# Mobile six-axis collaborative arm

## Who needs it and why
Small workshops move parts between machines, but no single machine fills an arm's day. They want one collaborative arm on a pedestal that one person can roll to the next job.

## What it must do
- Six axes, 3 kg payload, 622 mm reach from the shoulder axis to the last wrist axis
- 180°/s on every axis, with at least 270° of travel
- Repeat a position within ±0.05 mm
- Two-shift pick and place; it may hold full payload at full reach
- Stay standing, set up for work, under a 250 N push on its handle with the arm in any pose
- Stay standing after an emergency stop or a mains failure
- Stop button survives a 250 N blow

## Size and mass
- Parked: base within 360 × 360 mm
- In use: base no longer than 550 mm
- Arm mounted 450 to 550 mm above the floor
- At most 100 kg in all
- Rolls on smooth indoor floors only

## Surroundings and connections
- Arm sealed to IP54, with no cable outside it
- 230 V mains by an IEC C14 inlet, about 300 W in normal running
- Tool face to ISO 9409-1-50-4-M6; 24 V, 1.5 A at an eight-pin M8 socket

## Service
- Any arm joint can be swapped on site with hand tools, without opening its gearing

## Business
- 500 a year
- Build cost of €7,000 or less
- We are a small machine builder that machines and assembles; castings and plastics are bought in
- Tooling is capped at €150,000 in all, and assembly is by hand at benches

# The design

## What the arm and the push ask for

1. **Load cases.** At full reach the payload asks 3 × 9.81 × 0.622 = 18 N m of the shoulder. The links bring this to an estimated 56 N m. I put the grip 398 mm up, so the push asks 250 × 0.398 = 99.5 N m. Both can act the same way.

## Standing up on a small base

2. **A sliding stabiliser, not more ballast.** Four levelling castors fit 240 mm apart inside the parked outline, so the tipping edge is 120 mm from the centre.
   - Ballast alone needs (99.5 + 56) / (9.81 × 0.12) = 132 kg. The limit is 100.
   - A wider fixed base at 80 kg needs pads 396 mm apart. The limit is 360.
   - A 270 × 120 × 20 mm steel slide draws out 160 mm, opposite the grip, and puts a levelling foot 300 mm from the centre. The edge from foot to pad is then 166 mm out. It holds 80 × 9.81 × 0.166 = 130 N m against 0.555 × 99.5 + 56 = 111 N m, the 0.555 being the share of the push square to that edge.
   - With all 80 kg on the foot, the slide sees 785 N × 148 mm / 7,000 mm³ = 17 MPa at its guide.

3. **Motion is limited too.** Locked controller limits hold the tool to 1 m/s, the arm's momentum about the pads to 5 N m s and the base drive to 40 N m. The pads resist an estimated 44 N m of turning at a friction of 0.4. The controller also bars the arm from reaching out over the grip's side, which it may pass only drawn in: with the loaded arm stretched out there, a pull of about 100 N on the grip would tip the robot towards the person.

## Six joints from two modules

4. **Strain wave gears, 100:1.** A planetary gear with 1 arcminute of backlash moves the tool 0.18 mm at 622 mm, and the whole permitted band is 0.1 mm. The cup gear is also hollow, which lets the cables through.

5. **Two sizes, three of each.** Large modules in the wrist would add an estimated 1.2 kg each at about 0.55 m. That is 19 N m more at the shoulder, beyond its motor. Two sizes still give 1,500 housings a year of each.

| Axis | Asked at full reach | Gear rated / joint peak | Motor, continuous | Brake × 100 |
|---|---|---|---|---|
| Base | no weight | 52 / 107 N m | 60 | 35 |
| Shoulder | 56 | 52 / 107 | 60 | 85 |
| Elbow | 25 | 52 / 107 | 60 | 85 |
| Wrists 1 to 3 | up to 6 | 10 / 28 | 20 | 20 |

   Motor figures are 0.75 or 0.25 N m × 100 × 0.8. One crossed roller bearing per joint takes thrust and moment in 10 mm of length. The large joint's eight tie screws grip 8 × 2.5 kN × 0.15 × 0.0385 m = 116 N m, against the 107 N m peak. The friction is assumed; a pin in shear backs the screws, and their grip is to be proved at peak torque before release.

6. **Everything threads round a hollow centre.** A stainless cable tube turns with the output. The steel motor shaft runs round it with 0.6 mm of room, and its rotor overlaps the front bearing's boss to save length. The greased gear slides into the housing on its carrier, as one unit.

7. **Links come off from outside.** Flange screws inside the joint would mean opening the gear. Instead the first five outputs each end in a pilot that enters the neighbouring link's neck. Radial M6 cone screws, set 0.3 mm deeper than their seats, draw its shoulder down. The large face opens at an estimated 275 N m of bending, against 115.

## Links that fold past each other

8. **Offset upper arm.** It runs 55 + 60 = 115 mm beside the base axis, and the elbow brings the forearm back. Folded, the tubes clear each other by 115 − 45 − 38 = 32 mm. Links in one plane would collide.

9. **Plain tubes between castings.** The upper arm is Ø90 aluminium tube, 3 mm thick at its bored ends: 107 N m / 17,260 mm³ = 6 MPa. Tube needs no casting tool, which serves the cost cap.

10. **Tool end.** A turned collar and flange enclose the tool board; the flange carries two buttons and the M8 socket.

## A pedestal that is its own ballast

11. **Steel inside, thin plastic outside.** Plates, posts and side weights carry the arm and supply the mass. Injection tools for the two big covers would take much of the tooling money, so the cabinet is rotationally moulded and the plinth cover vacuum formed.

## Power, stops and cables

12. **A stop at standstill.** Drives ramp down in 0.5 s before the brakes close. If mains fails, a 0.5 F capacitor gives ½ × 0.5 × (48² − 36²) = 252 J, against an estimated 150 J.

13. **One harness inside.** Four power cores and two twisted pairs, each about Ø1.4 mm, form a Ø4.2 mm bundle, and the tightest grommet is Ø5.8 mm. They carry motor power, bus, brake and standby supplies from board to board.

## Making

- **Housings (A356):** gravity die-cast, since 1,500 a year of each size carry a die; bores step down from the output end.
- **Elbow and foot (A356):** sand-cast round cores; the elbow's closed bend would trap a solid core.
- **Arm tubes, gear carriers, front plates, tool collar and flange (6061); clamp rings and spigots (7075):** turned and drilled.
- **Output flanges and hubs:** turned, 42CrMo4 in the large joints and 7075 in the wrist to save weight.
- **Motor shafts (42CrMo4), cable tubes (304):** turned and ground, for bearings and seal lips.
- **Gap rings (PTFE), cap gaskets (foam):** turned, and cut from sheet.
- **Heat plates (5052), flexspline washers (304), frame plates, ballast, slide, tray and rear panel (S235), air duct (DC01):** laser-cut, then bent or machined where needed, without moulds. The frame's posts are sawn.
- **Door (PC V0):** milled from sheet, since a laser chars polycarbonate.
- **Caps and rings (PC-ABS), grip (ABS):** injection moulded; small tools.
- **Cabinet (PP V0), plinth cover (PC-ABS):** as in decision 11.
- **Drive and tool boards (FR4):** etched and reflowed.
- **Bought:** gear sets, motors, bearings, brakes, encoders, seals, 600 W supply, controller, capacitor module, fan, castors, levelling foot and a boxed industrial stop switch.

## Assembly and service

1. Fit castors, keels, duct and stabiliser to the chassis; add fan and ballast; bolt on the welded frame.
2. Lower the plinth cover, screw on the side weights, lower the cabinet, slide in the tray, and close rear panel and door. Bolt the arm's foot on top.
3. Build the gear and motor units separately. Join them, turn the gear slowly to centre the front plate, then tighten the ties.
4. Add encoders, board and heat plate; run in and calibrate each joint on the bench.
5. Bond and screw the arm tubes to their spigots in a jig.
6. Couple the links from the base outward, plug in the harness, close the caps and finish with the tool end.

To swap a joint, take off the caps, unplug the harness and loosen the cone screws. For the last joint the tool end comes off too. The gear stays shut.

## Check against the brief

- **Payload and reach:** reach met, 280 + 240 + 102 = 622 mm. Carrying the payload isn't shown yet: at full reach it asks an estimated 56 N m of a motor that gives 60, so link weights and motor heat have to be worked out. The gear is rated 52. That leaves (52/56)³ = 0.8 of its rated life. For two-shift duty, its hours must be worked out from the cycle's mean torque and speed, then tested; if they fall short, the shoulder needs a larger gear set.
- **180°/s:** missed at full stretch. Motors at 3,000 rpm give it, but the limits cut the loaded arm, stretched upright, to 42°/s. Question for the buyer before release: is full speed with the arm drawn in enough, or may the pedestal be bolted to the floor at each job?
- **Travel:** the joints give 300° at the elbow and 350° elsewhere. On the pedestal the controller also keeps the links off the cabinet, which cuts the shoulder's travel; whether 270° remains is to be tested. At the base, the bar on the grip's side leaves a stretched arm about 180°, which misses the 270°; drawn in, it keeps the 350°. Question for the buyer before release: is that enough?
- **±0.05 mm:** to be tested. One encoder count is 0.007 mm at full reach.
- **250 N push:** met with the slide out, its foot down and the arm at rest; a push during a fast move is to be tested. With it in, its foot raised and the loaded arm stretched, an estimated 96 N tips the robot. Keeping the arm from running like that is missed. Before release, an interlock must keep the drives off until the slide is out and its foot down, and hold the slide out until the arm is folded. Still to be worked out are a switch that feels the foot's load, a lock for the slide that fits the low space under the chassis, and their wiring to the controller's safety inputs; the model has no such interlock. The grip isn't rated for pulling: even with no arm weight on its side, tipping takes a pull of only 80 × 9.81 × 0.12 / 0.398 = 237 N. This hazard stays open: the buyer must say what pull to allow for, and a second foot on the grip's side may be needed.
- **Stop and mains failure:** to be tested. A failed drive that closes the shoulder brake at speed may lift two pads briefly, by an estimated 1 mm at most; the test must include this with the loaded arm stretched.
- **Stop button blow:** to be tested.
- **Parked size:** met, 322 × 322 mm within 360 × 360. **In use:** met, 481 mm of 550. **Mounting height:** met, 498 mm, between 450 and 550.
- **Mass:** specified at 80 kg; the pieces add up to an estimated 85. To be weighed, within 100.
- **Rolling:** the castors carry it, 4 × 50 kg against 85, on smooth floors only; the push that one person needs on 18 mm wheels is to be tested. With the slide out, its foot clears the floor by only about 3 mm once the slide's play is taken up.
- **IP54, 300 W:** to be tested. **No outside cable:** met, the harness runs inside from foot to tool board.
- **C14, tool face, M8 socket:** met, with a C14 inlet, four M6 on 50 mm, a Ø63 register and eight pins. Eight screw recesses notch the tool face's register, but leave about 285° of it. The 24 V converter's heat at 1.5 A has to be worked out.
- **Joint swap:** the layout allows it; to be tested.
- **Cost and tooling:** not costed; both must be, against €7,000 and €150,000, before release. Shared modules, plain tubes, laser-cut steel and low-tooling covers serve them.

design.py (build123d, millimetres) builds the pieces and their assembly, and ends with product, the parts list, where each made piece names the folder of its shop programs. Its other words: bodies: what moves as one, the first standing still; joins: how the copies of a body hold; joints: a tree, each at 0 in the pose drawn; stops: copies that meet at the end of a range; couples: gears, screws, belts and cables; followers: pushed along until they touch; cables: drawn only; order: each copy with the way it comes from, and how far; show: about six seconds of the product at work; beside: lies by the product; carries: the load of its use; yearly: how many are made in a year; spec: the ratings, loads, sizes and flows of such a product; drives: what moves each axis; tools: tool points with their payload; unit: two parts of one bought reducer or screw. Part 1 of 4:

FILE: design.py
"""Six-axis collaborative arm, 3 kg and 622 mm, on a mobile pedestal."""
import math
from collections import defaultdict, namedtuple
from dataclasses import dataclass

from build123d import *


# ---------------------------------------------------------------- axes
DECK = 498  # floor to the arm's mounting face
UPPER_ARM, FOREARM = 280, 240
FOOT_TURN = 12  # the foot's bolt square against the cabinet
JOINTS = ("base", "shoulder", "elbow", "wrist 1", "wrist 2", "wrist 3")
POSE = (91, 51, -112, -21, -89, 0)  # from the middle of each range: arm upright and stretched
TRAVEL = (175, 175, 150, 175, 175, 175)
RATIO, SPEED, PAYLOAD = 100, 180, 3

# ---------------------------------------------------------------- screws and fits
# Cap screws are class 12.9. Every screw of the arm that clamps metal is set in thread locker, and each joint face gets liquid gasket.
# The screws of the moulded caps go in dry, with a nylon patch, and stop an eighth of a turn after the ring's skirt lands.
PITCH = {2.5: 0.45, 3: 0.5, 4: 0.7, 5: 0.8, 6: 1, 8: 1.25, 10: 1.5}
CLEAR = {2.5: 2.9, 3: 3.4, 4: 4.5, 5: 5.5, 6: 6.6, 8: 9}
CAP_HEAD = {2.5: (4.5, 2), 3: (5.5, 2.5), 4: (7, 3), 5: (8.5, 4), 6: (10, 5), 8: (13, 6)}  # across, key
BUTTON_HEAD = {2.5: (4.7, 1.4, 1.5), 3: (5.7, 1.65, 2), 4: (7.6, 2.2, 2.5)}  # across, high, key
SUNK_HEAD = 6.72  # ISO 10642 M3
DRILL_POINT, JIG_DRILL_POINT, FLAT_DRILL = 140, 118, 180
SLIP, BOND, PRESS = 0.04, 0.06, 0.02  # on the diameter: play of a pilot and of a bonded seat, grip on a dowel
SNUG, RING_PLAY = 0.01, 0.02  # on the diameter: play of the seats of the ground gear set (H7/h6), and of an encoder ring
RIM_PLAY, CARRIER_PLAY, PIN_PLAY = 0.05, 0.07, 0.03  # on the diameter; with both faces at IT7 the front plate keeps 0.015 and the anodised carrier 0.025, of which 5 K take 0.009
BEARING_GRIP, TUBE_GRIP, BUSH_GRIP, RUBBER_GRIP = 0.006, 0.03, 0.04, 0.2  # on the diameter: k5 journal, cable tube in its hub, bush and rubber in their seats
NIP = 0.15  # a bearing ring stands this far out of its seat, so that the screws clamp it at any width that it comes in
LEAD, ORING_LEAD = 0.5, 0.8  # lead-in chamfers
RIM_BREAK = 0.3  # round each machined face of the castings

# ---------------------------------------------------------------- what both joint sizes share; z runs from the output seam to the cap
SEAM = 0.5
BLEND_LOW, BLEND_HIGH = 9, 3.5  # branch into barrel, on the output side and on the cap side
CAP_H, RING_W, CAP_WALL = 5, 7.5, 1.4
GASKET_T, GASKET_SEAT, GASKET_SET = 1.5, 0.3, 0.7  # foam, squeezed by a third between the heat plate and the cap
CAP_SCREW_SEAT, CAP_SCREW_IN, CAP_FILLET, CAP_BREAK = 3.5, 4, 0.4, 0.2
CAP_STUB = 2  # the cap is gated on a stub under its middle, which ends 1 above the heat plate
MARK_W, MARK_DEPTH, MARK_L, FACE_MARK_L = 1.5, 0.4, 3.5, 2  # the zero marks on the two sides of each seam
ROLLER_Z, ROLLER_W, HUB_Z, SPLIT_Z, HUB_SCREW_SEAT, HUB_THREAD = 7.5, 10, 8, 9.5, -1.5, 6.5
CLAMP_Z, CLAMP_SEAT, OUTPUT_SEAL_W = 2.7, 4.5, 4
GAP_RING_T, GAP_RING_PLAY = 1, 0.6  # the sizes between the two links may take 0.4 of this play
ORING_Z, ORING_CORD, GROOVE_W, GROOVE_DEPTH = 22, 1.5, 2, 1.15
PLATE_T, WASHER_T, WAVE_HUB, TIE_IN = 3, 2, 6, 5
RIM_W, RIM_H = 1, 2.5  # the gear carrier's rim round the front plate
LOW_LAND_TOP, HIGH_LAND, PIN_L, PIN_IN = 26, 6, 12, 5  # the carrier bears on two short lands of different diameters
SPRING_H, SNAP_RING_W, SNAP_GROOVE, STOP_RING_W, STOP_GROOVE = 1, 1.5, 0.5, 1.2, 0.4
CABLE_WAY, BUSH_L, BUSH_PLAY, SEAT_STEP, RING_HUB = 10, 6, 0.3, 0.2, 2.5
TUBE_SEAL_W, TUBE_SEAL_GRIP, NUT_PITCH, NUT_T, DISC_HUB, DISC_FLOAT = 2, 0.14, 0.5, 2, 2, 1
BOARD_T, BOARD_HOLE, SPACER, READER_T, HEAT_PLATE_T = 1.6, 2.7, 2, 1, 1
# The heat plate lies 2.1 above the board: it squeezes the thermal pad on the transistors by 0.45, and the clamp pad on the harness by 0.3.
THERMAL_PAD, CLAMP_PAD_W, CLAMP_PAD_T, PLUG_WINDOW, CORE_D = (7, 28, 1.5), 10, 1, 13, 1.4
STANDOFF_ANGLES, BRAKE_ANGLES, PLATE_SCREW_ANGLES = (60, 140, 220, 300), (45, 165, 285), (90, 270)
EIGHT = tuple(22.5 + 45 * k for k in range(8))
FOUR = (45, 135, 225, 315)
SPIGOT_L, SPIGOT_FLOOR, SPIGOT_WALL, TUBE_WALL, TUBE_GAP, LOCK_Z = 25, 5, 4, 4, 0.2, (11, 20)

# ---------------------------------------------------------------- the coupling by which each closed joint and each arm tube comes off from outside
# A pilot enters the link's neck. Radial cone-point screws, set deeper than their seats in it, draw its shoulder down on the face; flush white plugs hide them.
# At 5 N m each draws 2.6 kN. The face opens at 275 N m (large) and 145 (small) against 115 and 90 of bending, and slips at 205 and 105 against peaks of 107 and 28.
PILOT_L, RECESS_DEPTH, SHOULDER_W, SHOULDER_T = 9.7, 10, 5, 2.2
CONE_SCREW, CONE_SCREW_L, CONE_TIP, CONE_Z, CONE_DRAW, CONE_SEAT, BLANK_T = 6, 12, 1.5, -5.5, 0.3, 6.6, 2
DOWEL_ANGLE, DOWEL_IN, DOWEL_OUT = 75, 5, 3


@dataclass(eq=False)
class Size:
    """One of the two sizes of joint module."""
    name: str
    r: float  # barrel and branch
    length: float
    branch_z: float
    branch_x: float
    pilot: float  # output flange, and its recess in the next link
    cone_screws: int
    seal_track: float
    flange_bore: float
    bolt: float  # flange to hub
    bolt_pcd: float
    bolt_places: int  # one of them is taken by the dowel
    roller_bore: float
    roller_od: float
    clamp_screw: float
    hub_top: float
    tube_od: float
    gear: int
    cup_length: float
    cup_boss: float
    cup_boss_t: float
    cup_pcd: float
    cup_screw: float
    cup_screws: int
    cup_turn: float  # sets them between the output screws
    spline_od: float  # the stator has the same diameter
    spline_w: float
    spline_pcd: float
    spline_screws: int
    carrier_top: float
    tie_length: float
    stack: float
    winding: float
    stator_bore: float
    rotor_bore: float
    shaft: float
    bearing: str
    bearing_od: float
    bearing_w: float
    clip_t: float  # DIN 471
    clip_groove: float
    seal_od: float
    seal_w: float
    spring_t: float
    standoff: float
    standoff_r: float
    brake_od: float
    lock_angle: float

    def __post_init__(s):
        s.gear_bore, s.bay = 2 * s.r - 6, 2 * s.r - 13
        s.tie_r, s.rebate = s.bay / 2, 2 * s.r - 2.6
        s.entry_bore, s.land_z = s.gear_bore + 1, s.carrier_top - HIGH_LAND
        s.pilot_wall = s.bolt + 4
        s.pilot_r = (s.pilot - s.pilot_wall) / 2
        s.tube_id, s.cup_bore, s.mouth = s.tube_od - 3, s.tube_od + 2, s.tube_od + 8
        s.tube_ground, s.tube_seat, s.shaft_seat = s.tube_od - SEAT_STEP, s.tube_od - 1, s.shaft - 1.2
        s.pitch_d = 2.54 * s.gear
        s.spline_z = s.hub_top + s.cup_length
        s.wave_top = s.spline_z + s.spline_w - 0.3
        s.wave_z = s.spline_z - WAVE_HUB
        s.clip_z, s.shaft_z = s.wave_z - s.clip_t - 0.1, s.wave_z - s.clip_t - TUBE_SEAL_W - 0.5
        s.plate_top = s.carrier_top + PLATE_T
        s.seal_z = s.carrier_top - 3
        s.front_z = s.seal_z + s.seal_w + 1.6
        s.stop_z, s.snap_z = s.front_z - s.clip_t - 0.05, s.front_z + s.bearing_w
        s.snap_top = s.snap_z + s.clip_t + 0.1
        s.boss_top = s.snap_top + 1.2
        s.stack_z = s.plate_top + 0.5 + s.winding
        s.stack_top = s.stack_z + s.stack
        s.web_z = s.stack_top + s.winding + 0.5
        s.board_z, s.heat_z = s.length - 5, s.length - GASKET_SEAT - HEAT_PLATE_T
        s.reader_z = s.board_z - SPACER - READER_T
        s.floor = s.reader_z - s.standoff
        s.rear_z = s.floor - SPRING_H - s.bearing_w
        s.brake_top, s.shaft_top, s.track_z, s.tube_top = s.reader_z - 5, s.reader_z - 3.5, s.reader_z - 1.5, s.reader_z + 2
        s.disc_z, s.ring_z, s.nut_z = s.brake_top - 3.5, s.shaft_top + 0.6, s.track_z + 1
        s.tie_seat = s.carrier_top + s.tie_length - TIE_IN
        s.port_x = s.bay / 2 - CABLE_WAY / 2 - 0.5
        s.board_r, s.bridge_x, s.clamp_pad = s.bay / 2 - 1, -s.tube_od / 2 - 8.5, s.tube_od + 12
        s.bolt_angles = [180 + 360 * k / s.bolt_places for k in range(1, s.bolt_places)]
        s.cone_angles = [360 * (k + 0.5) / s.cone_screws for k in range(s.cone_screws)]
        s.cup_angles = [s.cup_turn + 360 * k / s.cup_screws for k in range(s.cup_screws)]


# Torque at which each screw circle slips, at a friction of 0.15, against peaks of 107 and 28 N m and brakes that slip at 106 and 25:
# flexspline 164 and 57, circular spline 186 and 66, ties 116 and 94, flange to hub 141 and 50; the last two have a pin in shear as well.
LARGE = Size("Large", r=45, length=109, branch_z=60, branch_x=55,
             pilot=66, cone_screws=6, seal_track=50, flange_bore=30, bolt=4, bolt_pcd=38, bolt_places=12,
             roller_bore=45, roller_od=70, clamp_screw=3, hub_top=21, tube_od=14,
             gear=20, cup_length=21.3, cup_boss=32, cup_boss_t=3, cup_pcd=24, cup_screw=5, cup_screws=8, cup_turn=7.5,
             spline_od=70, spline_w=7.5, spline_pcd=62, spline_screws=16, carrier_top=53.5, tie_length=35,
             stack=10, winding=5, stator_bore=51, rotor_bore=40, shaft=20, bearing="BEARING 6804", bearing_od=32, bearing_w=7,
             clip_t=1.2, clip_groove=18, seal_od=26, seal_w=4, spring_t=0.4, standoff=17, standoff_r=31, brake_od=54, lock_angle=0)
SMALL = Size("Small", r=38, length=95, branch_z=53, branch_x=49,
             pilot=52, cone_screws=4, seal_track=40, flange_bore=23, bolt=3, bolt_pcd=29, bolt_places=10,
             roller_bore=35, roller_od=60, clamp_screw=2.5, hub_top=20, tube_od=10,
             gear=14, cup_length=18.5, cup_boss=24, cup_boss_t=2.4, cup_pcd=18, cup_screw=4, cup_screws=6, cup_turn=0,
             spline_od=50, spline_w=6, spline_pcd=44, spline_screws=8, carrier_top=48, tie_length=30,
             stack=8, winding=4, stator_bore=35, rotor_bore=26, shaft=15, bearing="ball bearing 6702, 15 x 21 x 4", bearing_od=21, bearing_w=4,
             clip_t=1, clip_groove=13.4, seal_od=21, seal_w=3, spring_t=0.25, standoff=14, standoff_r=26, brake_od=40, lock_angle=180)
SIZES = (LARGE, LARGE, LARGE, SMALL, SMALL, SMALL)

# ---------------------------------------------------------------- keyed wire-to-board connectors; those of the harness latch
Connector = namedtuple("Connector", "ways pitch amps wide deep high")
CONNECTORS = {"Power": Connector(4, 2, 6.5, 11.7, 6.8, 2), "Large motor": Connector(6, 2, 6.5, 15.7, 6.8, 2), "Small motor": Connector(6, 1.5, 3.5, 12.8, 5.5, 2),
              "Pair": Connector(2, 1, 1, 4, 4.3, 2.9), "Bus": Connector(4, 1, 2, 7, 5.5, 3.1), "Encoder": Connector(6, 1, 1, 8, 4.3, 2.9), "Signal": Connector(8, 1.5, 3, 15.8, 5.5, 2)}
PLUG_OUT = 2

# ---------------------------------------------------------------- foot, elbow and tool end
FOOT_R, FOOT_H, FOOT_BAND, FOOT_NECK, FOOT_WALL = 64, 80, 16, 66, 5
FOOT_BOLT_R, FOOT_BOLT_SEAT, SCOOP_AT, SCOOP_R, SCOOP_Z = 55, 12, 66, 17, 19
FOOT_DOWEL_R, FOOT_DOWEL_ANGLES, END_WALL = 50, (10, 170), 15  # the dowels let the foot on one way only
SQUARE = (0, 90, 180, 270)
ELBOW_X, ELBOW_OUT, ELBOW_SWELL, ELBOW_WALL = 60, 5.5, 2.5, 4
TOOL_R, TOOL_RIM, TOOL_FACE, COLLAR_T = 37, 40, 47, 11
TOOL_SCREW_R, TOOL_SCREW_SEAT, BUTTON_Z, BUTTON_ANGLES, BUTTON_SEAT = 33, 35.5, 25, (0, 270), 35
TOOL_BORE, TOOL_CEILING, TOOL_BOARD_R, TOOL_BOARD_HOLE_R, TOOL_SOCKET_ANGLE = 58, 33, 26, 21.5, 90
TOOL_BOARD_ANGLES, TOOL_SOCKET_R, COLLAR_TOP, COLLAR_SCREWS, COLLAR_RELIEF = (40, 215, 315), 13, 13, 6, 0.3
TOOL_SOCKETS = {"power": ("Power", 170), "bus": ("Bus", 237), "button 1": ("Pair", 0), "button 2": ("Pair", 270), "tool": ("Signal", 90)}  # kind, angle
TOOL_PAD, TOOL_PAD_X = (7, 18, 2.5), 20.5  # squeezed by 0.5 between the board and the collar, it cools the 24 V converter
ISO_REGISTER, ISO_PCD, ISO_RECESS, ISO_RECESS_DEPTH = 63, 50, 31.5, 10  # ISO 9409-1-50-4-M6

# ---------------------------------------------------------------- pedestal; rows are height, width and corner radius
PLINTH = ((42, 322, 45), (74, 319, 44), (126, 275, 34))
PLINTH_PAD = ((120, 218, 27), (134, 212, 24))
CABINET = ((136, 228, 30), (DECK - 1.5, 158, 18))
PLINTH_WALL, CABINET_WALL, PLINTH_EDGE, CABINET_EDGE = 3, 3.5, 8, 6
PLINTH_OPENING, PLINTH_OPENING_R, CABINET_OPENING, BUFFER_R, BUFFER_SEAT = 166, 12, 190, 10, 2.8
BUFFER_GRID = (CABINET_OPENING - 2 * BUFFER_R,) * 2  # a rubber buffer in each corner of the cabinet's opening steadies it
SLOT_W, SLOT_H, SLOT_R, SLOT_Z = 98, 16, 3.5, 54
GRIP_W, GRIP_H, GRIP_Z, GRIP_WALL = 68, 36, 398, 2
POCKET_W, POCKET_H, POCKET_UP, POCKET_DEPTH = 62, 26, 1.5, 18
POCKET_LEAN = 35  # the pocket rises 12 behind its upper rim, for the fingers to hook
POCKET_RISE = math.tan(math.radians(POCKET_LEAN))
GRIP_FILLET, GRIP_LIP, GRIP_LEAD = GRIP_WALL / 2, 1.5, 0.8  # its inside corners, the pocket's mouth, and the chamfer of the cabinet's window that clears the root
PANEL_W, PANEL_H, PANEL_Z, PANEL_T, PANEL_LAP = 112, 88, 434, 2, 11
INLET_AT, INLET_CUT, STOP_AT, NETWORK_AT, STUD_AT, PANEL_HOLE = (-15, 4), (27.5, 47.5), (18, 15), (18, -18), (-4, -27), 16.2  # IEC 60320 C14
CASTOR_AT, CASTOR_TURN, CASTOR_H, CASTOR_R, CASTOR_TRAIL, WHEEL_R, WHEEL_Z = 120, -30, 64, 20, 23, 9, 10  # parked: the pads carry, the wheels are clear
CHASSIS_W, CHASSIS_T, BALLAST_W, BALLAST_T, BALLASTS = 304, 15, 270, 20, 2
KEEL, KEEL_AT, KEEL_ANGLES, KEEL_GRID = (84, 160, 20), 111, (90, 270), (30, 100)  # under the chassis, between the castors
# The stabiliser slides out under the plinth's rim, on the side away from the grip. It is drawn out, and its foot screwed down with the pads, before the arm runs
STABILISER, STABILISER_NOSE, STABILISER_TRAVEL = (270, 120, 20), 158, 160
GUIDE, GUIDE_X, GUIDE_SCREW_X = (100, 130, 25), 102, (68, 118)  # the block that it bears on, and the two shoulder screws that carry and stop it
GUIDE_BOLT_SEAT, GUIDE_PIN_HOLE = (11, 7), 4.3  # two pins like the filter's locate the block
SLIDE_PLAY, TRACK_W = 0.3, 18
SLIDE_SCREW_D, SLIDE_SCREW_L, SLIDE_SCREW_HEAD, SLIDE_SCREW_NECK, SLIDE_SCREW_TIP = 10, 16, (16, 7), (6.25, 2.8), 13  # ISO 7379 with an M8 thread
LEVELLER_X, LEVELLER_R, LEVELLER_H, LEVELLER_STUD = 140, 20, 14, 18
DETENT_AT, DETENT_SEAT = (130, 30), 5  # a ball plunger holds it in and out
PLUNGER_D = 10  # thread, M
PLUNGER_L = 23  # body length, without the nose
PLUNGER_NOSE = 6  # ball diameter
PLUNGER_S = 2  # stroke; the nose stands out as far
PLUNGER_SLOT = 0  # screwdriver slot's width; 0 with a hexagon socket
PLUNGER_HEX = 5  # hexagon socket across flats; 0 with a slot
PLUNGER_DEEP = 4  # depth of the slot or socket
SIDE_WEIGHT, SIDE_WEIGHT_T, SIDE_SCREW_Z = ((146, 180), (360, 144)), 15, (180, 290)  # height and width of its two ends
SOLE_W, TOP_W, FRAME_T, DECK_PAD_W, DECK_PAD_R, DECK_PAD_T = 198, 146, 12, 96, 14, 5
POST, POST_GRID, BOLT_GRID = 25, (118, 90), (80, 148)
CABLE_HOLE, INSERT = LARGE.mouth, 4
TRAY_Z, TRAY_H, TRAY_T, TRAY_FROM, TRAY_FLANGE, TRAY_SCREW_X, TRAY_SCREW_PITCH = 281, 245, 4, -80, 60, 54, 60
LUG_W, LUG_H, LUG_T, DOOR_W, DOOR_H, DOOR_T = 18, 140, 10, 145, 276, 3
RAIL_L, RAIL_T, RAIL_GAP, RAIL_Y, FAN_WAY = 36, 10, 0.2, 58, 70  # the fan lifts out through the sole plate, between the two rails
EARTH_BAR, EARTH_BAR_X, EARTH_PITCH, TAG_T = (48, 28, 5), 12, 16, 0.8
FAN, FAN_T, FAN_PITCH, FAN_BORE = 60, 25, 50, 57
DUCT_FROM, DUCT_TO, DUCT_W, DUCT_H, DUCT_T, DUCT_FLANGE, DUCT_HOLE, DUCT_SCREW_X = -155, 45, 102, 19.5, 1.5, 16, 5, (-90, 30)
DUCT_END, DUCT_FLAP = DUCT_TO + 3 * DUCT_T, DUCT_W - 6 * DUCT_T
FILTER, FILTER_X, FILTER_PIN, FILTER_PIN_Y = (10, 100, 19), -130, 4, 25  # soft foam between three pins in the duct, drawn out through the slot past the front one
SUPPLY, SUPPLY_HOLES = (41, 124, 225), (50, 150)
CONTROLLER, CONTROLLER_HOLES, CONTROLLER_EAR = (44, 160, 220), (76, 232), 4
HOLD_UP, HOLD_UP_AT, HOLD_UP_HOLES = (26, 120, 38), (-77, -58), (4, 90)  # beside the supply
# The stop box is drawn as it is delivered; in use it is fixed at the operator's place, outside the arm's reach and 0.6 to 1.7 m high.
STOP_BOX_W, STOP_BOX_H, STOP_BASE_H, GLAND_L, STOP_PLUG_ARM, STOP_PLUG_Z = 68, 53, 27, 22, 29, 22
STOP_LEAD_D, COIL_AT, COIL_R, COIL_TURNS = 6, (95, 275), 65, 6  # 3 m of lead
BALLAST_Z = CASTOR_H + CHASSIS_T
GUIDE_Z = CASTOR_H - GUIDE[2]
STABILISER_Z = GUIDE_Z - STABILISER[2]
LEVELLER_RAISED = 360 * (STABILISER_Z - LEVELLER_H) / PITCH[10]
DETENT_SET = PLUNGER_S - (PLUNGER_NOSE + DETENT_SEAT) / 2 + PLUNGER_NOSE / math.sqrt(2)  # the ball stays pressed in so far in its countersink
SOLE_Z = BALLAST_Z + BALLASTS * BALLAST_T
POST_Z, TOP_Z = SOLE_Z + FRAME_T, DECK - DECK_PAD_T - FRAME_T

# ---------------------------------------------------------------- what keeps the free-standing pedestal on its pads; the limits are locked in the controller's safety settings
STOP_TIME, TOOL_SPEED = 0.5, 1000  # the ramp from top speed, in seconds, also on loss of mains; mm/s
# The pads alone hold the stretched, loaded arm, at rest and on that ramp; the stabiliser takes a push on the grip as well.
SWING_MOMENTUM = 5  # N m s about the pads, from shoulder and elbow: 42 deg/s with the loaded arm stretched upright, more the shorter, lower or lighter it is
# Only a failed drive closes a brake at speed. The shoulder's then asks up to 176 N m, but for 0.03 s: the pedestal heels 0.2 deg, and two pads rise less than 1.
BASE_TORQUE, BASE_BRAKE = 40, 0.35  # N m at the joint and at the motor: the upright base axis holds no weight, so its brake has light springs and slips at 44
# With the loaded arm out and a friction of only 0.4, the pads hold 44 N m against turning. The ramp asks 10, the base drive at its limit 30 (40 if blocked), and its brake 34.

UP = (Align.CENTER, Align.CENTER, Align.MIN)
DOWN = (Align.CENTER, Align.CENTER, Align.MAX)
FLIP = Rot(180, 0, 0)


# ================================================================ sketches, patterns and holes
def up(z):
    return Pos(0, 0, z)


def circle_of(r, angles, z=0, down=False):
    """Places on a bolt circle, looking up or down."""
    return [Rot(0, 0, a) * Pos(r, 0, z) * (FLIP if down else Pos()) for a in angles]


def evenly(count):
    return [360 * k / count for k in range(count)]


def radial(r, angle, z):
    """A place on a round wall, looking outward."""
    return Rot(0, 0, angle) * Pos(r, 0, z) * Rot(0, 90, 0)


def grid(pitches, at=Pos()):
    return [at * Pos(x * pitches[0] / 2, y * pitches[1] / 2) for x in (-1, 1) for y in (-1, 1)]


def chamfered(profile):
    """The corners of a half section; a third number breaks that corner."""
    corners = []
    for k, (r, z, *size) in enumerate(profile):
        for other in (profile[k - 1], profile[(k + 1) % len(profile)]) if size else ():
            share = size[0] / math.dist((r, z), other[:2])
            corners.append((r + (other[0] - r) * share, z + (other[1] - z) * share))
        if not size:
            corners.append((r, z))
    return corners


def half_section(profile):
    """The sketch of a round piece from its corners (radius, z)."""
    with BuildSketch(Plane.XZ) as sketch:
        with BuildLine():
            Polyline(chamfered(profile), close=True)
        make_face()
    return sketch.sketch


def band(bore, outside, low, high):
    return [(bore / 2, low), (outside / 2, low), (outside / 2, high), (bore / 2, high)]


Holes = namedtuple("Holes", "kind places d depth through pitch seat sink point", defaults=(True, 0, None, 0, DRILL_POINT))


def drilled(places, d, depth, seat=None, sink=0):
    """Through holes; seat is a counterbore's diameter and depth, sink a countersink's diameter."""
    return Holes("drill", places, d, depth, True, 0, seat, sink)


def tapped(places, d, depth, through=False, pitch=0, seat=None):
    return Holes("tap", places, d, depth, through, pitch or PITCH[d], seat)


def reamed(places, d, depth, through=False, sink=0):
    return Holes("ream", places, d, depth, through, sink=sink)


def pilot_drill(holes):
    """Diameter of the drill, and how deep it cuts at full size."""
    d, extra = {"drill": (holes.d, 0), "tap": (holes.d - holes.pitch, 1.6 * holes.pitch), "ream": (round(holes.d) - 0.2, 0.7)}[holes.kind]
    return d, holes.depth + (0 if holes.through else extra)


def cut_holes(table):
    """Cuts a table of holes into the piece that is being built."""
    for holes in table:
        r, (drill, deep) = holes.d / 2, pilot_drill(holes)
        mouth = [(r, 0)]
        if holes.seat:
            mouth = [(holes.seat[0] / 2, 0), (holes.seat[0] / 2, -holes.seat[1]), (r, -holes.seat[1])]
        if holes.sink:
            mouth = [(holes.sink / 2, 0), (r, r - holes.sink / 2)]
        point = drill / 2 / math.tan(math.radians(holes.point / 2))
        end = [(0, -deep)] if holes.through else [(drill / 2, -holes.depth), (drill / 2, -deep), (0, -deep - point)]
        cutter = Solid.revolve(half_section(list(dict.fromkeys([(0, 0), *mouth, (r, -holes.depth), *end]))).face(), 360, Axis.Z)
        with Locations(*holes.places):
            add(cutter, mode=Mode.SUBTRACT)


def turned(profile, holes=()):
    """A round piece: one revolve, then its holes."""
    with BuildPart() as piece:
        revolve(half_section(profile), Axis.Z)
        cut_holes(holes)
    return piece.part


def cone_places(s, r, face=Pos(), z=CONE_Z):
    """The places of a coupling's screws; the face's z points out of the link."""
    return [face * radial(r, a, z) for a in s.cone_angles]


def neck_holes(s, face, proud=0.5):
    """The threads of a coupling's screws, from so far outside the neck."""
    return tapped(cone_places(s, s.r + proud, face), CONE_SCREW, s.r + proud - s.pilot / 2 + 0.5, True)


def face_dowel_hole(s, face, point=DRILL_POINT):
    """In the thin end walls of foot and elbow its floor is flat."""
    return reamed([face * p for p in circle_of(s.pilot_r, [DOWEL_ANGLE], -RECESS_DEPTH)], s.bolt + PIN_PLAY, DOWEL_OUT + 0.2)._replace(point=point)


def joint_face_recess(s, face, through=False):
    """The recess for a pilot; one that goes through an end wall has the cable mouth in its middle."""
    floor = [(s.mouth / 2, -RECESS_DEPTH), (s.mouth / 2, -END_WALL - 1), (0, -END_WALL - 1)] if through else [(0, -RECESS_DEPTH)]
    return turned([(0, 0), (s.pilot / 2 + LEAD, 0), (s.pilot / 2, -LEAD), (s.pilot / 2, -RECESS_DEPTH), *floor]).moved(face)


def pilot_section(s):
    return [(s.pilot / 2 - s.pilot_wall, -PILOT_L, LEAD), ((s.pilot - SLIP) / 2, -PILOT_L, LEAD), ((s.pilot - SLIP) / 2, 0)]


def pilot_holes(s):
    """The hole of its dowel, and the seats of the cone screws."""
    return [reamed(circle_of(s.pilot_r, [DOWEL_ANGLE], -PILOT_L, True), s.bolt - PRESS, DOWEL_IN),
            Holes("drill", cone_places(s, s.pilot / 2, z=CONE_Z + CONE_DRAW), 2.5, 3, False, sink=CONE_SEAT, point=JIG_DRILL_POINT)]


Marks = namedtuple("Marks", "places length")


def zero_marks(r, angles, face, length=FACE_MARK_L):
    """Notches in the rim of a face."""
    return Marks([face * p for p in circle_of(r + MARK_W / 2 - MARK_DEPTH, angles)], length)


def cut_marks(table):
    for marks in table:
        with Locations(*marks.places):
            add(Solid.make_cylinder(MARK_W / 2, marks.length + 1, Plane.XY.offset(-marks.length)), mode=Mode.SUBTRACT)


def break_rims(r, *faces):
    """Chamfers the rims of round faces of the piece that is being built; each face's z points out of it."""
    cutter = Solid.revolve(half_section([(r - 2 * RIM_BREAK, RIM_BREAK), (r + RIM_BREAK, -2 * RIM_BREAK), (r + RIM_BREAK, RIM_BREAK)]).face(), 360, Axis.Z)
    with Locations(*faces):
        add(cutter, mode=Mode.SUBTRACT)


def branch(s):
    return Location(Plane((s.branch_x, 0, s.branch_z), (0, 0, 1), (1, 0, 0)))


# ================================================================ joint module: made pieces
def housing_skin(s, stock=0):
    """Barrel and branch of one diameter, with blends that run out to nothing at the flanks."""
    low, high, weights = 1 + BLEND_LOW / s.r, 1 + BLEND_HIGH / s.r, (1, math.sqrt(0.5), 1)

    def wedge(below, above):
        corners = [(0, -2 * s.r, s.branch_z), (2 * s.r, -2 * s.r, s.branch_z - 2 * s.r * below), (2 * s.r, -2 * s.r, s.branch_z + 2 * s.r * above)]
        return Solid.extrude(Face(Wire.make_polygon(corners)), (0, 4 * s.r, 0))

    barrel = Solid.make_cylinder(s.r, s.length - SEAM + 2 * stock, Plane((0, 0, SEAM - stock), (-1, 0, 0), (0, 0, 1))) - wedge(low, high)
    neck = Solid.make_cylinder(s.r, s.branch_x + stock, Plane((0, 0, s.branch_z), (0, 1, 0), (1, 0, 0))) & wedge(1 / low, 1 / high)
    faces = [f for f in barrel.faces() + neck.faces() if f.geom_type != GeomType.PLANE or max(map(abs, f.normal_at())) > 0.99]
    for spread, way in ((low, -1), (high, 1)):
        for y in (s.r, -s.r):
            poles = [[(x * s.r, 0, s.branch_z + way * z * s.r), (x * s.r, y, s.branch_z + way * z * s.r), (0, y, s.branch_z)] for x, z in ((1, spread), (1, 1), (spread, 1))]
            faces.append(Face.make_bezier_surface(poles, [[a * b for b in weights] for a in weights]))
    return Solid(Shell(faces)).fix()


def housing_bores(s):
    """Diameter and end of each bore from the output side: gap ring, the gear carrier's two lands, stator, windings and rear bearing."""
    return [(2 * s.r - 2.4, GAP_RING_T + GAP_RING_PLAY), (s.entry_bore, s.land_z), (s.gear_bore, s.plate_top), (s.spline_od + BOND, s.stack_top), (s.spline_od - 2, s.web_z), (s.bearing_od, s.floor)]


def housing_holes(s):
    return [drilled(circle_of(s.tie_r, EIGHT + PLATE_SCREW_ANGLES, s.length), CLEAR[3], s.length - s.plate_top, (6, s.length - s.tie_seat)),
            tapped(circle_of(s.r - CAP_SCREW_IN, FOUR, s.heat_z), 2.5, 6.5),
            tapped(circle_of(s.standoff_r, STANDOFF_ANGLES + BRAKE_ANGLES, s.floor), 2.5, s.floor - s.web_z if s is LARGE else 6.8, s is LARGE),
            reamed(circle_of(s.tie_r, [180], s.plate_top, True), 3 + PIN_PLAY, 5, True, 4),
            face_dowel_hole(s, branch(s)), neck_holes(s, branch(s))]


def housing_marks(s):
    return [zero_marks(s.r, (0, 180), up(SEAM) * FLIP, MARK_L), zero_marks(s.r, (90, 270), branch(s))]


def cable_slot(s):
    """Heights of the two ends of the slot in the branch face, and the x of its floor."""
    return s.branch_z + 4, s.branch_z + s.seal_track / 2 - 7, s.spline_od / 2 + 1.5


def housing(s):
    inside, low = [(0, SEAM)], SEAM
    for k, (d, end) in enumerate(housing_bores(s)):
        inside += [(d / 2, low, ORING_LEAD if k == 1 else 0.3) if k in (1, 2, 3, 5) else (d / 2, low), (d / 2, end)]
        low = end
    inside += [(s.bay / 2, s.floor), (s.bay / 2, s.heat_z), (s.rebate / 2, s.heat_z), (s.rebate / 2, s.length), (0, s.length)]
    first, last, floor = cable_slot(s)
    with BuildPart() as piece:
        add(housing_skin(s))
        revolve(half_section(inside), Axis.Z, mode=Mode.SUBTRACT)
        add(joint_face_recess(s, branch(s)), mode=Mode.SUBTRACT)
        with BuildSketch(Plane.YZ.offset(floor)):  # slot for the harness
            SlotCenterPoint((0, (first + last) / 2), (0, last), CABLE_WAY)
        extrude(amount=s.branch_x - floor, mode=Mode.SUBTRACT)
        with Locations((s.port_x, 0, s.stack_top + 1)):  # port through the web
            Cylinder(CABLE_WAY / 2, s.floor - s.stack_top, align=UP, mode=Mode.SUBTRACT)
        break_rims(s.r, up(SEAM) * FLIP, up(s.length), branch(s))
        cut_holes(housing_holes(s))
        cut_marks(housing_marks(s))
    return piece.part


def gear_carrier(s):
    """It slides into the housing with 0.5 of room until its lands enter. Its rim guides the front plate, which the gear, turned slowly, centres before the ties are tightened."""
    rim, rim_top, seat = s.gear_bore / 2 - RIM_W, s.carrier_top + RIM_H, (s.spline_od + SNUG) / 2
    land, outside = (s.entry_bore - CARRIER_PLAY) / 2, (s.gear_bore - CARRIER_PLAY) / 2
    throat, low, top, ledge = s.spline_pcd / 2 - 3, ROLLER_Z + NIP, ROLLER_Z + ROLLER_W, 6.5
    groove = [(land, ORING_Z - GROOVE_W / 2), (land - GROOVE_DEPTH, ORING_Z - GROOVE_W / 2), (land - GROOVE_DEPTH, ORING_Z + GROOVE_W / 2), (land, ORING_Z + GROOVE_W / 2)]
    profile = [(s.roller_od / 2, low, 0.3), (land, low, 0.3), *groove, (land, LOW_LAND_TOP), (outside, LOW_LAND_TOP + 1.5),
               (outside, rim_top, 0.3), (rim, rim_top, 0.3), (rim, s.carrier_top), (seat, s.carrier_top, LEAD), (seat, s.spline_z),
               (throat, s.spline_z, 0.3), (throat, s.spline_z - ledge), (s.roller_od / 2 - 2, s.spline_z - ledge), (s.roller_od / 2 - 2, top), (s.roller_od / 2, top)]
    return profile, [tapped(circle_of(s.gear_bore / 4 + s.roller_od / 4, EIGHT, low, True), s.clamp_screw, 8),
                     tapped(circle_of(s.spline_pcd / 2, evenly(s.spline_screws), s.spline_z), 3, ledge, True),
                     Holes("drill", circle_of(s.tie_r, PLATE_SCREW_ANGLES, s.carrier_top), CLEAR[3], 1, False),  # room for the tips of the front plate's screws
                     tapped(circle_of(s.tie_r, EIGHT, s.carrier_top), 3, 6), reamed(circle_of(s.tie_r, [180], s.carrier_top), 3 - PRESS, PIN_IN)]


def clamp_ring(s):
    outside, seal = s.gear_bore / 2 - 0.2, output_seal_od(s) / 2
    profile = [(seal, CLAMP_Z, 0.3), (s.roller_od / 2 - 1, CLAMP_Z, 0.3), (s.roller_od / 2 - 1, CLAMP_SEAT), (outside, CLAMP_SEAT), (outside, ROLLER_Z),
               (seal + 2, ROLLER_Z), (seal + 2, ROLLER_Z - 0.4), (seal, ROLLER_Z - 0.4)]
    return profile, [drilled(circle_of(s.gear_bore / 4 + s.roller_od / 4, EIGHT, ROLLER_Z), CLEAR[s.clamp_screw], ROLLER_Z - CLAMP_SEAT)]


def output_seal_od(s):
    return {50: 58, 40: 47}[s.seal_track]


def output_flange(s):
    """Screwed to the hub from outside the gear. The small one also has threads in its end, for the tool collar."""
    track, journal, bore, top = (s.seal_track - SLIP) / 2, s.roller_bore / 2, s.flange_bore / 2, SPLIT_Z - NIP
    shoulder = s.pilot / 2 + SHOULDER_W
    profile = [*pilot_section(s), (shoulder, 0, 0.2), (shoulder, SHOULDER_T, 0.2), (track, SHOULDER_T, 0.4), (track, ROLLER_Z, LEAD), (journal, ROLLER_Z), (journal, top, 0.3),
               (bore, top, 0.3), (bore, HUB_SCREW_SEAT, 0.2), (s.pilot / 2 - s.pilot_wall, HUB_SCREW_SEAT, 1)]
    collar = [tapped(circle_of(s.pilot_r, evenly(COLLAR_SCREWS), -PILOT_L, True), 3, 8)] if s is SMALL else []
    return profile, [drilled(circle_of(s.bolt_pcd / 2, s.bolt_angles, top), CLEAR[s.bolt], top - HUB_SCREW_SEAT),
                     reamed(circle_of(s.bolt_pcd / 2, [180], top), s.bolt + PIN_PLAY, top - HUB_SCREW_SEAT, True), *collar, *pilot_holes(s)]


def output_hub(s):
    """All its holes are blind, so that it shuts the gear's grease in."""
    journal, pilot, seat, boss, top = s.roller_bore / 2, (s.cup_bore - SNUG) / 2, (s.tube_ground - TUBE_GRIP) / 2, s.flange_bore / 2 - 0.2, ROLLER_Z + ROLLER_W
    profile = [(s.tube_id / 2, HUB_Z), (boss, HUB_Z, 0.3), (boss, SPLIT_Z), (journal, SPLIT_Z, 0.3), (journal, top), (journal + 3, top), (journal + 3, s.hub_top, 0.3), (pilot, s.hub_top),
               (pilot, s.hub_top + 2, 0.3), (s.tube_od / 2, s.hub_top + 2, 0.3), (s.tube_od / 2, s.hub_top), (seat, s.hub_top - 0.4), (seat, HUB_Z + 3), (s.tube_id / 2, HUB_Z + 3)]
    return profile, [tapped(circle_of(s.bolt_pcd / 2, s.bolt_angles, SPLIT_Z, True), s.bolt, HUB_THREAD), reamed(circle_of(s.bolt_pcd / 2, [180], SPLIT_Z, True), s.bolt - PRESS, DOWEL_IN),
                     tapped(circle_of(s.cup_pcd / 2, s.cup_angles, s.hub_top), s.cup_screw, 8.8)]


def front_plate(s):
    """Holds the rotor's fixed bearing between a shoulder and a snap ring, against the gear's thrust of 107 N (40 N in the wrist) either way."""
    outside, boss, lip, seat, relief = (s.gear_bore - RIM_PLAY) / 2 - RIM_W, s.rotor_bore / 2 - 0.7, s.shaft / 2 + STOP_RING_W + 0.6, s.bearing_od / 2, s.front_z - 0.6
    groove = [(seat, s.snap_top), (seat + SNAP_GROOVE, s.snap_top), (seat + SNAP_GROOVE, s.snap_z), (seat, s.snap_z)]
    profile = [(s.seal_od / 2, s.seal_z, 0.3), (boss, s.seal_z, 0.3), (boss, s.carrier_top), (outside, s.carrier_top, 0.3), (outside, s.plate_top, 0.3), (boss, s.plate_top), (boss, s.boss_top, 0.3),
               (seat, s.boss_top, 0.3), *groove, (seat, s.front_z), (seat - 1, s.front_z), (seat - 1, relief), (lip, relief), (lip, s.seal_z + s.seal_w), (s.seal_od / 2, s.seal_z + s.seal_w)]
    return profile, [drilled(circle_of(s.tie_r, EIGHT, s.carrier_top, True), CLEAR[3], PLATE_T), reamed(circle_of(s.tie_r, [180], s.carrier_top, True), 3 + PIN_PLAY, PLATE_T, True, 3.7),
                     tapped(circle_of(s.tie_r, PLATE_SCREW_ANGLES, s.carrier_top, True), 3, PLATE_T, True)]


def shaft_profile(s):
    journal, nose, tail, bore, seat = (s.shaft + BEARING_GRIP) / 2, s.shaft / 2 - 0.5, (s.shaft - SEAT_STEP) / 2, s.tube_od / 2 + 0.5, (s.rotor_bore - BOND) / 2
    shoulder, drum, collar, step = s.shaft / 2 + (s.bearing_od - s.shaft) / 7, s.boss_top + 0.8, s.stack_top + 2, s.shaft_top - RING_HUB
    groove = [(nose, s.clip_z), (s.clip_groove / 2, s.clip_z), (s.clip_groove / 2, s.wave_z), (nose, s.wave_z)]
    stop = [(journal, s.stop_z), (s.shaft / 2 - STOP_GROOVE, s.stop_z), (s.shaft / 2 - STOP_GROOVE, s.front_z), (journal, s.front_z)]
    seal = [(bore, s.shaft_z + TUBE_SEAL_W), (bore + 0.5, s.shaft_z + TUBE_SEAL_W), (bore + 0.5, s.shaft_z, 0.2)]
    return [*seal, (nose, s.shaft_z, 0.3), *groove, (nose, s.wave_top), (journal, s.wave_top, 0.2), *stop, (journal, s.snap_z), (shoulder, s.snap_z), (shoulder, drum),
            (seat, drum, LEAD), (seat, collar), (seat + 1, collar), (seat + 1, collar + 1.5), (shoulder, collar + 1.5), (shoulder, s.rear_z), (journal, s.rear_z),
            (journal, s.floor), (tail, s.floor + 0.5), (tail, step), (s.shaft_seat / 2, step), (s.shaft_seat / 2, s.shaft_top, 0.3),
            (bore + 0.5, s.shaft_top), (bore + 0.5, s.shaft_top - BUSH_L), (bore, s.shaft_top - BUSH_L)]


def shaft_flats(s):
    """Across flats, from and to: for the wave generator's set screws, and for the brake disc, which floats on them."""
    return [(s.shaft - 1.5, s.shaft_z, s.spline_z), (s.shaft - 1, s.disc_z - DISC_HUB - DISC_FLOAT, s.shaft_top)]


def motor_shaft(s):
    with BuildPart() as piece:
        revolve(half_section(shaft_profile(s)), Axis.Z)
        for across, low, high in shaft_flats(s):
            with Locations(*circle_of(across / 2 + 1, (0, 180), low)):
                Box(2, s.shaft, high - low, align=UP, mode=Mode.SUBTRACT)
    return piece.part


def cable_tube(s):
    """Ground all along and pressed into the hub, so that the output bearing carries the encoder ring. The tip runs true to 0.02, and is threaded for the ring's nut."""
    bore, outside, seat = s.tube_id / 2, s.tube_ground / 2, s.tube_seat / 2
    return [(bore, HUB_Z + 3), (outside, HUB_Z + 3, 0.3), (outside, s.ring_z, 0.1), (seat, s.ring_z), (seat, s.tube_top, 0.35), (bore, s.tube_top)], []


def gap_ring(s):
    return band(2 * s.r - 12, 2 * s.r - 2.6, 0.1, GAP_RING_T + 0.1), []


def flexspline_washer(s):
    return band(s.tube_od + 0.5, s.cup_boss + 2, 0, WASHER_T), [drilled(circle_of(s.cup_pcd / 2, s.cup_angles, WASHER_T), s.cup_screw + 0.3, WASHER_T)]


def cap_gasket(s):
    return band(s.bay, s.rebate, 0, GASKET_T), [drilled(circle_of(s.r - CAP_SCREW_IN, FOUR, GASKET_T), 2.6, GASKET_T)]


def cap(s):
    crown, top = s.r - RING_W - 0.15, GASKET_SET + CAP_WALL
    stub = [(0, GASKET_SET), (CAP_STUB / 2 - 0.1, GASKET_SET), (CAP_STUB / 2, CAP_H - CAP_WALL)]
    profile = [*stub, (crown - CAP_WALL - 0.1, CAP_H - CAP_WALL), (crown - CAP_WALL, GASKET_SET), (s.r - 1.5, GASKET_SET), (s.r - 1.5, top, CAP_BREAK),
               (crown + 0.1, top), (crown, CAP_H, 0.3), (0, CAP_H)]
    return profile, [drilled(circle_of(s.r - CAP_SCREW_IN, FOUR, top), CLEAR[2.5], CAP_WALL)]


def cap_ring(s):
    under = GASKET_SET + CAP_WALL
    profile = [(s.r - RING_W + 0.1, under, CAP_BREAK), (s.r - 1.3, under), (s.r - 1.2, 0), (s.r, 0), (s.r - 0.1, 2.6), (s.r - 3, CAP_H), (s.r - RING_W, CAP_H)]
    return profile, [drilled(circle_of(s.r - CAP_SCREW_IN, FOUR, CAP_H), CLEAR[2.5], CAP_H - under, (5, CAP_H - CAP_SCREW_SEAT))]


def moulded(profile, holes):
    """A round moulding with its inside corners rounded."""
    corners = [Vector(r, 0, z) for r, z in chamfered(profile)]
    inside = [b for a, b, c in zip(corners, corners[1:], corners[2:]) if (b - a).cross(c - b).Y > 0]
    section = half_section(profile).face()
    with BuildPart() as piece:
        revolve(section.fillet_2d(CAP_FILLET, [section.vertices().sort_by_distance(corner)[0] for corner in inside]), Axis.Z)
        cut_holes(holes)
    return piece.part


def drive_board(s):
    with BuildPart() as piece:
        with BuildSketch() as plan:
            Circle(s.board_r)
            Circle(s.tube_od / 2 + 2, mode=Mode.SUBTRACT)
            with Locations(Pos(s.port_x + 1, 0) * Rot(0, 0, 90)):  # the harness and the motor leads rise through this bite
                Trapezoid(36.5, 20, 60, mode=Mode.SUBTRACT)
            fillet(plan.vertices().filter_by_position(Axis.X, s.port_x - 9.1, s.port_x - 8.9), 1)
            with Locations((5.25, -s.board_r)):  # brake leads
                RectangleRounded(6.5, 16, 1, mode=Mode.SUBTRACT)
            with Locations((-s.board_r, 0)):  # encoder lead
                RectangleRounded(10, 9, 1, mode=Mode.SUBTRACT)
            with Locations(*circle_of(s.standoff_r, STANDOFF_ANGLES)):
                Circle(BOARD_HOLE / 2, mode=Mode.SUBTRACT)
        extrude(amount=BOARD_T)
    return piece.part

def sockets(s):
    """Kind and mouth of each socket on the drive board; its plug goes in along the mouth's x."""
    rows = {"tube power": ("Power", 0, s.tube_od / 2 + 9, 90), "tube bus": ("Bus", 0, -s.tube_od / 2 - 9, 270), "branch power": ("Power", s.port_x - 6.5, 9.3, 120),
            "motor": (f"{s.name} motor", s.port_x - 6.5, -9.3, 240), "branch bus": ("Bus", s.tube_od / 2 + 10, 0, 180), "brake": ("Pair", 1, 5.5 - s.board_r, 180),
            "encoder": ("Encoder", 6 - s.board_r, 0, 0)}
    return {name: (kind, Pos(x, y, BOARD_T) * Rot(0, 0, angle)) for name, (kind, x, y, angle) in rows.items()}


def heat_plate(s):
    """Leads the bridge's heat into the housing, at about 6 K/W: its rim is bedded in conductive sealant in the rebate, under the cap's gasket."""
    with BuildSketch() as windows:  # the sockets, their plugs and the choke stand in these
        with Locations(*circle_of(s.clamp_pad / 2, (90, 270))):
            Rectangle(s.r, PLUG_WINDOW, align=(Align.MIN, Align.CENTER))
        with Locations((s.tube_od / 2 + 5.2, 0)):
            Rectangle(s.r, 2 * s.r, align=(Align.MIN, Align.CENTER))
            Rectangle(5, 9)
        with Locations((-s.board_r, 0)):
            Rectangle(23, 11)
        Circle(s.bay / 2, mode=Mode.INTERSECT)
        fillet(windows.vertices(), 1)
    with BuildPart() as piece:
        with BuildSketch():
            Circle(s.rebate / 2 - 0.2)
            add(windows.sketch, mode=Mode.SUBTRACT)
            with Locations(*circle_of(s.r - CAP_SCREW_IN, FOUR)):
                Circle(CLEAR[2.5] / 2, mode=Mode.SUBTRACT)
        extrude(amount=HEAT_PLATE_T)
    return piece.part


def tube_spigot(s):
    outside, inside = (s.gear_bore - 0.1) / 2, s.gear_bore / 2 - SPIGOT_WALL
    profile = [*pilot_section(s), (outside, 0, 0.3), (outside, SPIGOT_L, 1), (inside, SPIGOT_L, 0.3), (inside, SPIGOT_FLOOR, 2), (s.pilot / 2 - s.pilot_wall, SPIGOT_FLOOR, 1)]
    return profile, [*pilot_holes(s), tapped([radial(outside, s.lock_angle, z) for z in LOCK_Z], 3, SPIGOT_WALL + 0.2, True)]


def tube_length(s):
    return UPPER_ARM - 2 * s.branch_x if s is LARGE else FOREARM - ELBOW_X - s.branch_x


def lock_places(s):
    return [radial(s.r, s.lock_angle, z) for z in (*LOCK_Z, *(tube_length(s) - z for z in LOCK_Z))]


def arm_tube(s):
    """It ends just short of the spigots' shoulders, so that these alone bear on the joint faces."""
    length, seat, depth = tube_length(s), s.gear_bore / 2, SPIGOT_L + 1
    profile = [(seat, TUBE_GAP, LEAD), (s.r, TUBE_GAP, 0.3), (s.r, length - TUBE_GAP, 0.3), (seat, length - TUBE_GAP, LEAD), (seat, length - depth), (s.r - TUBE_WALL, length - depth - 1),
               (s.r - TUBE_WALL, depth + 1), (seat, depth)]
    return profile, [drilled(lock_places(s), CLEAR[3], 3.2, sink=SUNK_HEAD + 0.4)]  # lock screws


def make_large_housing(): return housing(LARGE)
def make_small_housing(): return housing(SMALL)
def make_large_gear_carrier(): return turned(*gear_carrier(LARGE))
def make_small_gear_carrier(): return turned(*gear_carrier(SMALL))
def make_large_clamp_ring(): return turned(*clamp_ring(LARGE))
def make_small_clamp_ring(): return turned(*clamp_ring(SMALL))
def make_large_output_flange(): return turned(*output_flange(LARGE))
def make_small_output_flange(): return turned(*output_flange(SMALL))
def make_large_output_hub(): return turned(*output_hub(LARGE))
def make_small_output_hub(): return turned(*output_hub(SMALL))
def make_large_front_plate(): return turned(*front_plate(LARGE))
def make_small_front_plate(): return turned(*front_plate(SMALL))
def make_large_motor_shaft(): return motor_shaft(LARGE)
def make_small_motor_shaft(): return motor_shaft(SMALL)
def make_large_cable_tube(): return turned(*cable_tube(LARGE))
def make_small_cable_tube(): return turned(*cable_tube(SMALL))
def make_large_gap_ring(): return turned(*gap_ring(LARGE))
def make_small_gap_ring(): return turned(*gap_ring(SMALL))
def make_large_flexspline_washer(): return turned(*flexspline_washer(LARGE))
def make_small_flexspline_washer(): return turned(*flexspline_washer(SMALL))
def make_large_cap_gasket(): return turned(*cap_gasket(LARGE))
def make_small_cap_gasket(): return turned(*cap_gasket(SMALL))
def make_large_cap(): return moulded(*cap(LARGE))
def make_small_cap(): return moulded(*cap(SMALL))
def make_large_cap_ring(): return moulded(*cap_ring(LARGE))
def make_small_cap_ring(): return moulded(*cap_ring(SMALL))
def make_large_drive_board(): return drive_board(LARGE)
def make_small_drive_board(): return drive_board(SMALL)
def make_large_heat_plate(): return heat_plate(LARGE)
def make_small_heat_plate(): return heat_plate(SMALL)
def make_large_tube_spigot(): return turned(*tube_spigot(LARGE))
def make_small_tube_spigot(): return turned(*tube_spigot(SMALL))
def make_upper_arm_tube(): return turned(*arm_tube(LARGE))
def make_forearm_tube(): return turned(*arm_tube(SMALL))


# ================================================================ foot, elbow and tool end
def foot_skin(stock=0):
    """The flared foot with its four bolt scoops, drafted from its sole."""
    outside = [(0, -stock), (FOOT_R + 0.025 * stock, -stock), (FOOT_R - 0.4, FOOT_BAND), (LARGE.r + 0.3, FOOT_NECK), (LARGE.r - 0.02 * stock, FOOT_H + stock), (0, FOOT_H + stock)]
    with BuildPart() as scoop:
        Cone(SCOOP_R, SCOOP_R + 1.5, FOOT_H - SCOOP_Z, align=UP)
        fillet(scoop.edges().sort_by(Axis.Z)[0], 2)
    with BuildPart() as piece:
        revolve(half_section(outside), Axis.Z)
        fillet(piece.edges().filter_by(GeomType.CIRCLE).filter_by_position(Axis.Z, FOOT_BAND - 1, FOOT_NECK + 1), 12)
        with Locations(*circle_of(SCOOP_AT, SQUARE, SCOOP_Z)):
            add(scoop.part, mode=Mode.SUBTRACT)
    return piece.part


def foot_room():
    inner, ceiling = FOOT_R - FOOT_WALL, FOOT_H - END_WALL
    with BuildPart() as room:
        revolve(half_section([(0, -4), (inner, -4), (inner - 1, FOOT_BAND - 1), (LARGE.r - FOOT_WALL - 0.5, ceiling, 3), (0, ceiling)]), Axis.Z)
        with Locations(*circle_of(SCOOP_AT, SQUARE, -4)):
            Cone(SCOOP_R + 7, SCOOP_R + 9, FOOT_H, align=UP, mode=Mode.SUBTRACT)
        fillet([edge for edge in room.edges() if edge.geom_type not in (GeomType.CIRCLE, GeomType.LINE)], 2.5)
    return room.part


def foot_holes():
    return [drilled(circle_of(FOOT_BOLT_R, SQUARE, SCOOP_Z + 1), CLEAR[6], SCOOP_Z + 1, (11, SCOOP_Z + 1 - FOOT_BOLT_SEAT)),
            reamed(circle_of(FOOT_DOWEL_R, FOOT_DOWEL_ANGLES, 0, True), 5, 7), face_dowel_hole(LARGE, up(FOOT_H), FLAT_DRILL), neck_holes(LARGE, up(FOOT_H))]


def foot_marks():
    return [zero_marks(LARGE.r, SQUARE, up(FOOT_H), MARK_L)]


def make_foot():
    with BuildPart() as piece:
        add(foot_skin())
        add(foot_room(), mode=Mode.SUBTRACT)
        add(joint_face_recess(LARGE, up(FOOT_H), True), mode=Mode.SUBTRACT)
        break_rims(FOOT_R, FLIP)
        break_rims(LARGE.r, up(FOOT_H))
        cut_holes(foot_holes())
        cut_marks(foot_marks())
    return piece.part


ELBOW_FACES = ((LARGE, FLIP), (SMALL, Location(Plane((ELBOW_X, 0, LARGE.branch_x), (0, 0, 1), (1, 0, 0)))))


def elbow_line(share):
    """The plane across the elbow, from 0 at the joint to 1 at the forearm."""
    a = share * math.pi / 2
    return Plane((ELBOW_X * (1 - math.cos(a)), 0, LARGE.branch_x * math.sin(a)), (math.cos(a), 0, -math.sin(a)), (math.sin(a), 0, math.cos(a)))


def elbow_body(wall=0):
    with BuildPart() as body:
        for share in (k / 8 for k in range(9)):
            fullness = math.sin(math.pi * share) ** 2
            with BuildSketch(elbow_line(share)), Locations((-ELBOW_OUT * fullness, 0)):
                Circle(LARGE.r + (SMALL.r - LARGE.r) * share * share * (3 - 2 * share) + ELBOW_SWELL * fullness - wall)
        loft()
        if wall:  # the cored room stops at the two end walls
            split(bisect_by=Plane.XY.offset(END_WALL))
            split(bisect_by=Plane.YZ.offset(ELBOW_X - END_WALL), keep=Keep.BOTTOM)
            fillet([edge for end in body.faces().filter_by(GeomType.PLANE) for edge in end.edges()], 2)
    return body.part


def elbow_holes():
    return [face_dowel_hole(s, face, FLAT_DRILL) for s, face in ELBOW_FACES] + [neck_holes(s, face, ELBOW_WALL) for s, face in ELBOW_FACES]


def elbow_marks():
    return [zero_marks(LARGE.r, (0, 180), FLIP)]


def make_elbow():
    with BuildPart() as piece:
        add(elbow_body())
        add(elbow_body(ELBOW_WALL), mode=Mode.SUBTRACT)
        for s, face in ELBOW_FACES:
            add(joint_face_recess(s, face, True), mode=Mode.SUBTRACT)
            break_rims(s.r, face)
        cut_holes(elbow_holes())
        cut_marks(elbow_marks())
    return piece.part


def tool_collar():
    """Its bare rim shows no screw: it is screwed to the end of the last joint's pilot from the tool side, and clears the shoulder."""
    spigot, pilot, mouth = (TOOL_BORE - SLIP) / 2, SMALL.pilot / 2, SMALL.mouth / 2
    relief, floor = pilot + SHOULDER_W + 0.5, COLLAR_TOP - PILOT_L
    profile = [(mouth, PILOT_L, LEAD), (pilot, PILOT_L), (pilot, COLLAR_RELIEF, LEAD), (relief, COLLAR_RELIEF), (relief, 0), (TOOL_R, 0, 0.3), (TOOL_R, COLLAR_T), (spigot, COLLAR_T),
               (spigot, COLLAR_TOP, 0.3), (mouth, COLLAR_TOP, LEAD)]
    return profile, [drilled(circle_of(SMALL.pilot_r, evenly(COLLAR_SCREWS), COLLAR_TOP), CLEAR[3], floor, sink=SUNK_HEAD),
                     reamed(circle_of(SMALL.pilot_r, [-DOWEL_ANGLE], COLLAR_TOP), SMALL.bolt + PIN_PLAY, floor, True), tapped(circle_of(TOOL_SCREW_R, EIGHT, COLLAR_T), 3, 7),
                     tapped(circle_of(TOOL_BOARD_HOLE_R, TOOL_BOARD_ANGLES, COLLAR_TOP), 2.5, floor, True), reamed(circle_of(TOOL_SCREW_R, [180], COLLAR_T), 3 - PRESS, 6)]


def tool_flange():
    register, recess = (ISO_REGISTER - SLIP / 2) / 2, TOOL_FACE - ISO_RECESS_DEPTH
    profile = [(0, TOOL_CEILING), (TOOL_BORE / 2, TOOL_CEILING), (TOOL_BORE / 2, COLLAR_T, LEAD), (TOOL_R, COLLAR_T), (TOOL_R, TOOL_RIM, 0.6), (register, TOOL_RIM),
               (register, TOOL_FACE, LEAD), (ISO_RECESS / 2, TOOL_FACE, LEAD), (ISO_RECESS / 2, recess), (0, recess)]
    wall, spot = TOOL_R - TOOL_BORE / 2 + 1, TOOL_R - BUTTON_SEAT
    return profile, [tapped(circle_of(ISO_PCD / 2, FOUR, TOOL_FACE), 6, 9), reamed(circle_of(ISO_PCD / 2, [0], TOOL_FACE), 6, 7),
                     drilled(circle_of(TOOL_SCREW_R, EIGHT, TOOL_FACE), CLEAR[3], TOOL_FACE - COLLAR_T, (6, TOOL_FACE - TOOL_SCREW_SEAT)),
                     reamed(circle_of(TOOL_SCREW_R, [180], COLLAR_T, True), 3, 6.5),
                     tapped([radial(TOOL_R, a, BUTTON_Z) for a in BUTTON_ANGLES], 12, wall, True, 0.75, (14.5, spot)),
                     tapped([radial(TOOL_R, TOOL_SOCKET_ANGLE, BUTTON_Z)], 10, wall, True, 0.75, (14.5, spot))]  # tool socket


def tool_sockets():
    return {name: (kind, circle_of(TOOL_SOCKET_R, [angle], BOARD_T)[0]) for name, (kind, angle) in TOOL_SOCKETS.items()}


def make_tool_collar(): return turned(*tool_collar())
def make_tool_flange(): return turned(*tool_flange())
def make_tool_board(): return turned(band(SMALL.mouth, 2 * TOOL_BOARD_R, 0, BOARD_T), [drilled(circle_of(TOOL_BOARD_HOLE_R, TOOL_BOARD_ANGLES, BOARD_T), BOARD_HOLE, BOARD_T)])


# ================================================================ pedestal
def tapered(rows, inset=0, top=0, bottom=0, top_edge=0, bottom_edge=0):
    """A ruled body through rounded squares; inset, top and bottom move its faces inward."""
    slopes = [(above[1] - below[1]) / 2 / (above[0] - below[0]) for below, above in zip(rows, rows[1:])]
    with BuildPart() as body:
        for k, (z, width, corner) in enumerate(rows):
            slope = slopes[max(k - 1, 0)]
            shift = bottom if k == 0 else -top if k == len(slopes) else inset * (math.hypot(1, slopes[k]) - math.hypot(1, slope)) / (slopes[k] - slope)
            side = width + 2 * slope * shift - 2 * inset * math.hypot(1, slope)
            with BuildSketch(Plane.XY.offset(z + shift)):
                RectangleRounded(side, side, corner - inset)
        loft(ruled=True)
        for end, radius in ((-1, top_edge), (0, bottom_edge)):
            if radius:
                fillet(body.faces().sort_by(Axis.Z)[end].edges(), radius)
    return body.part
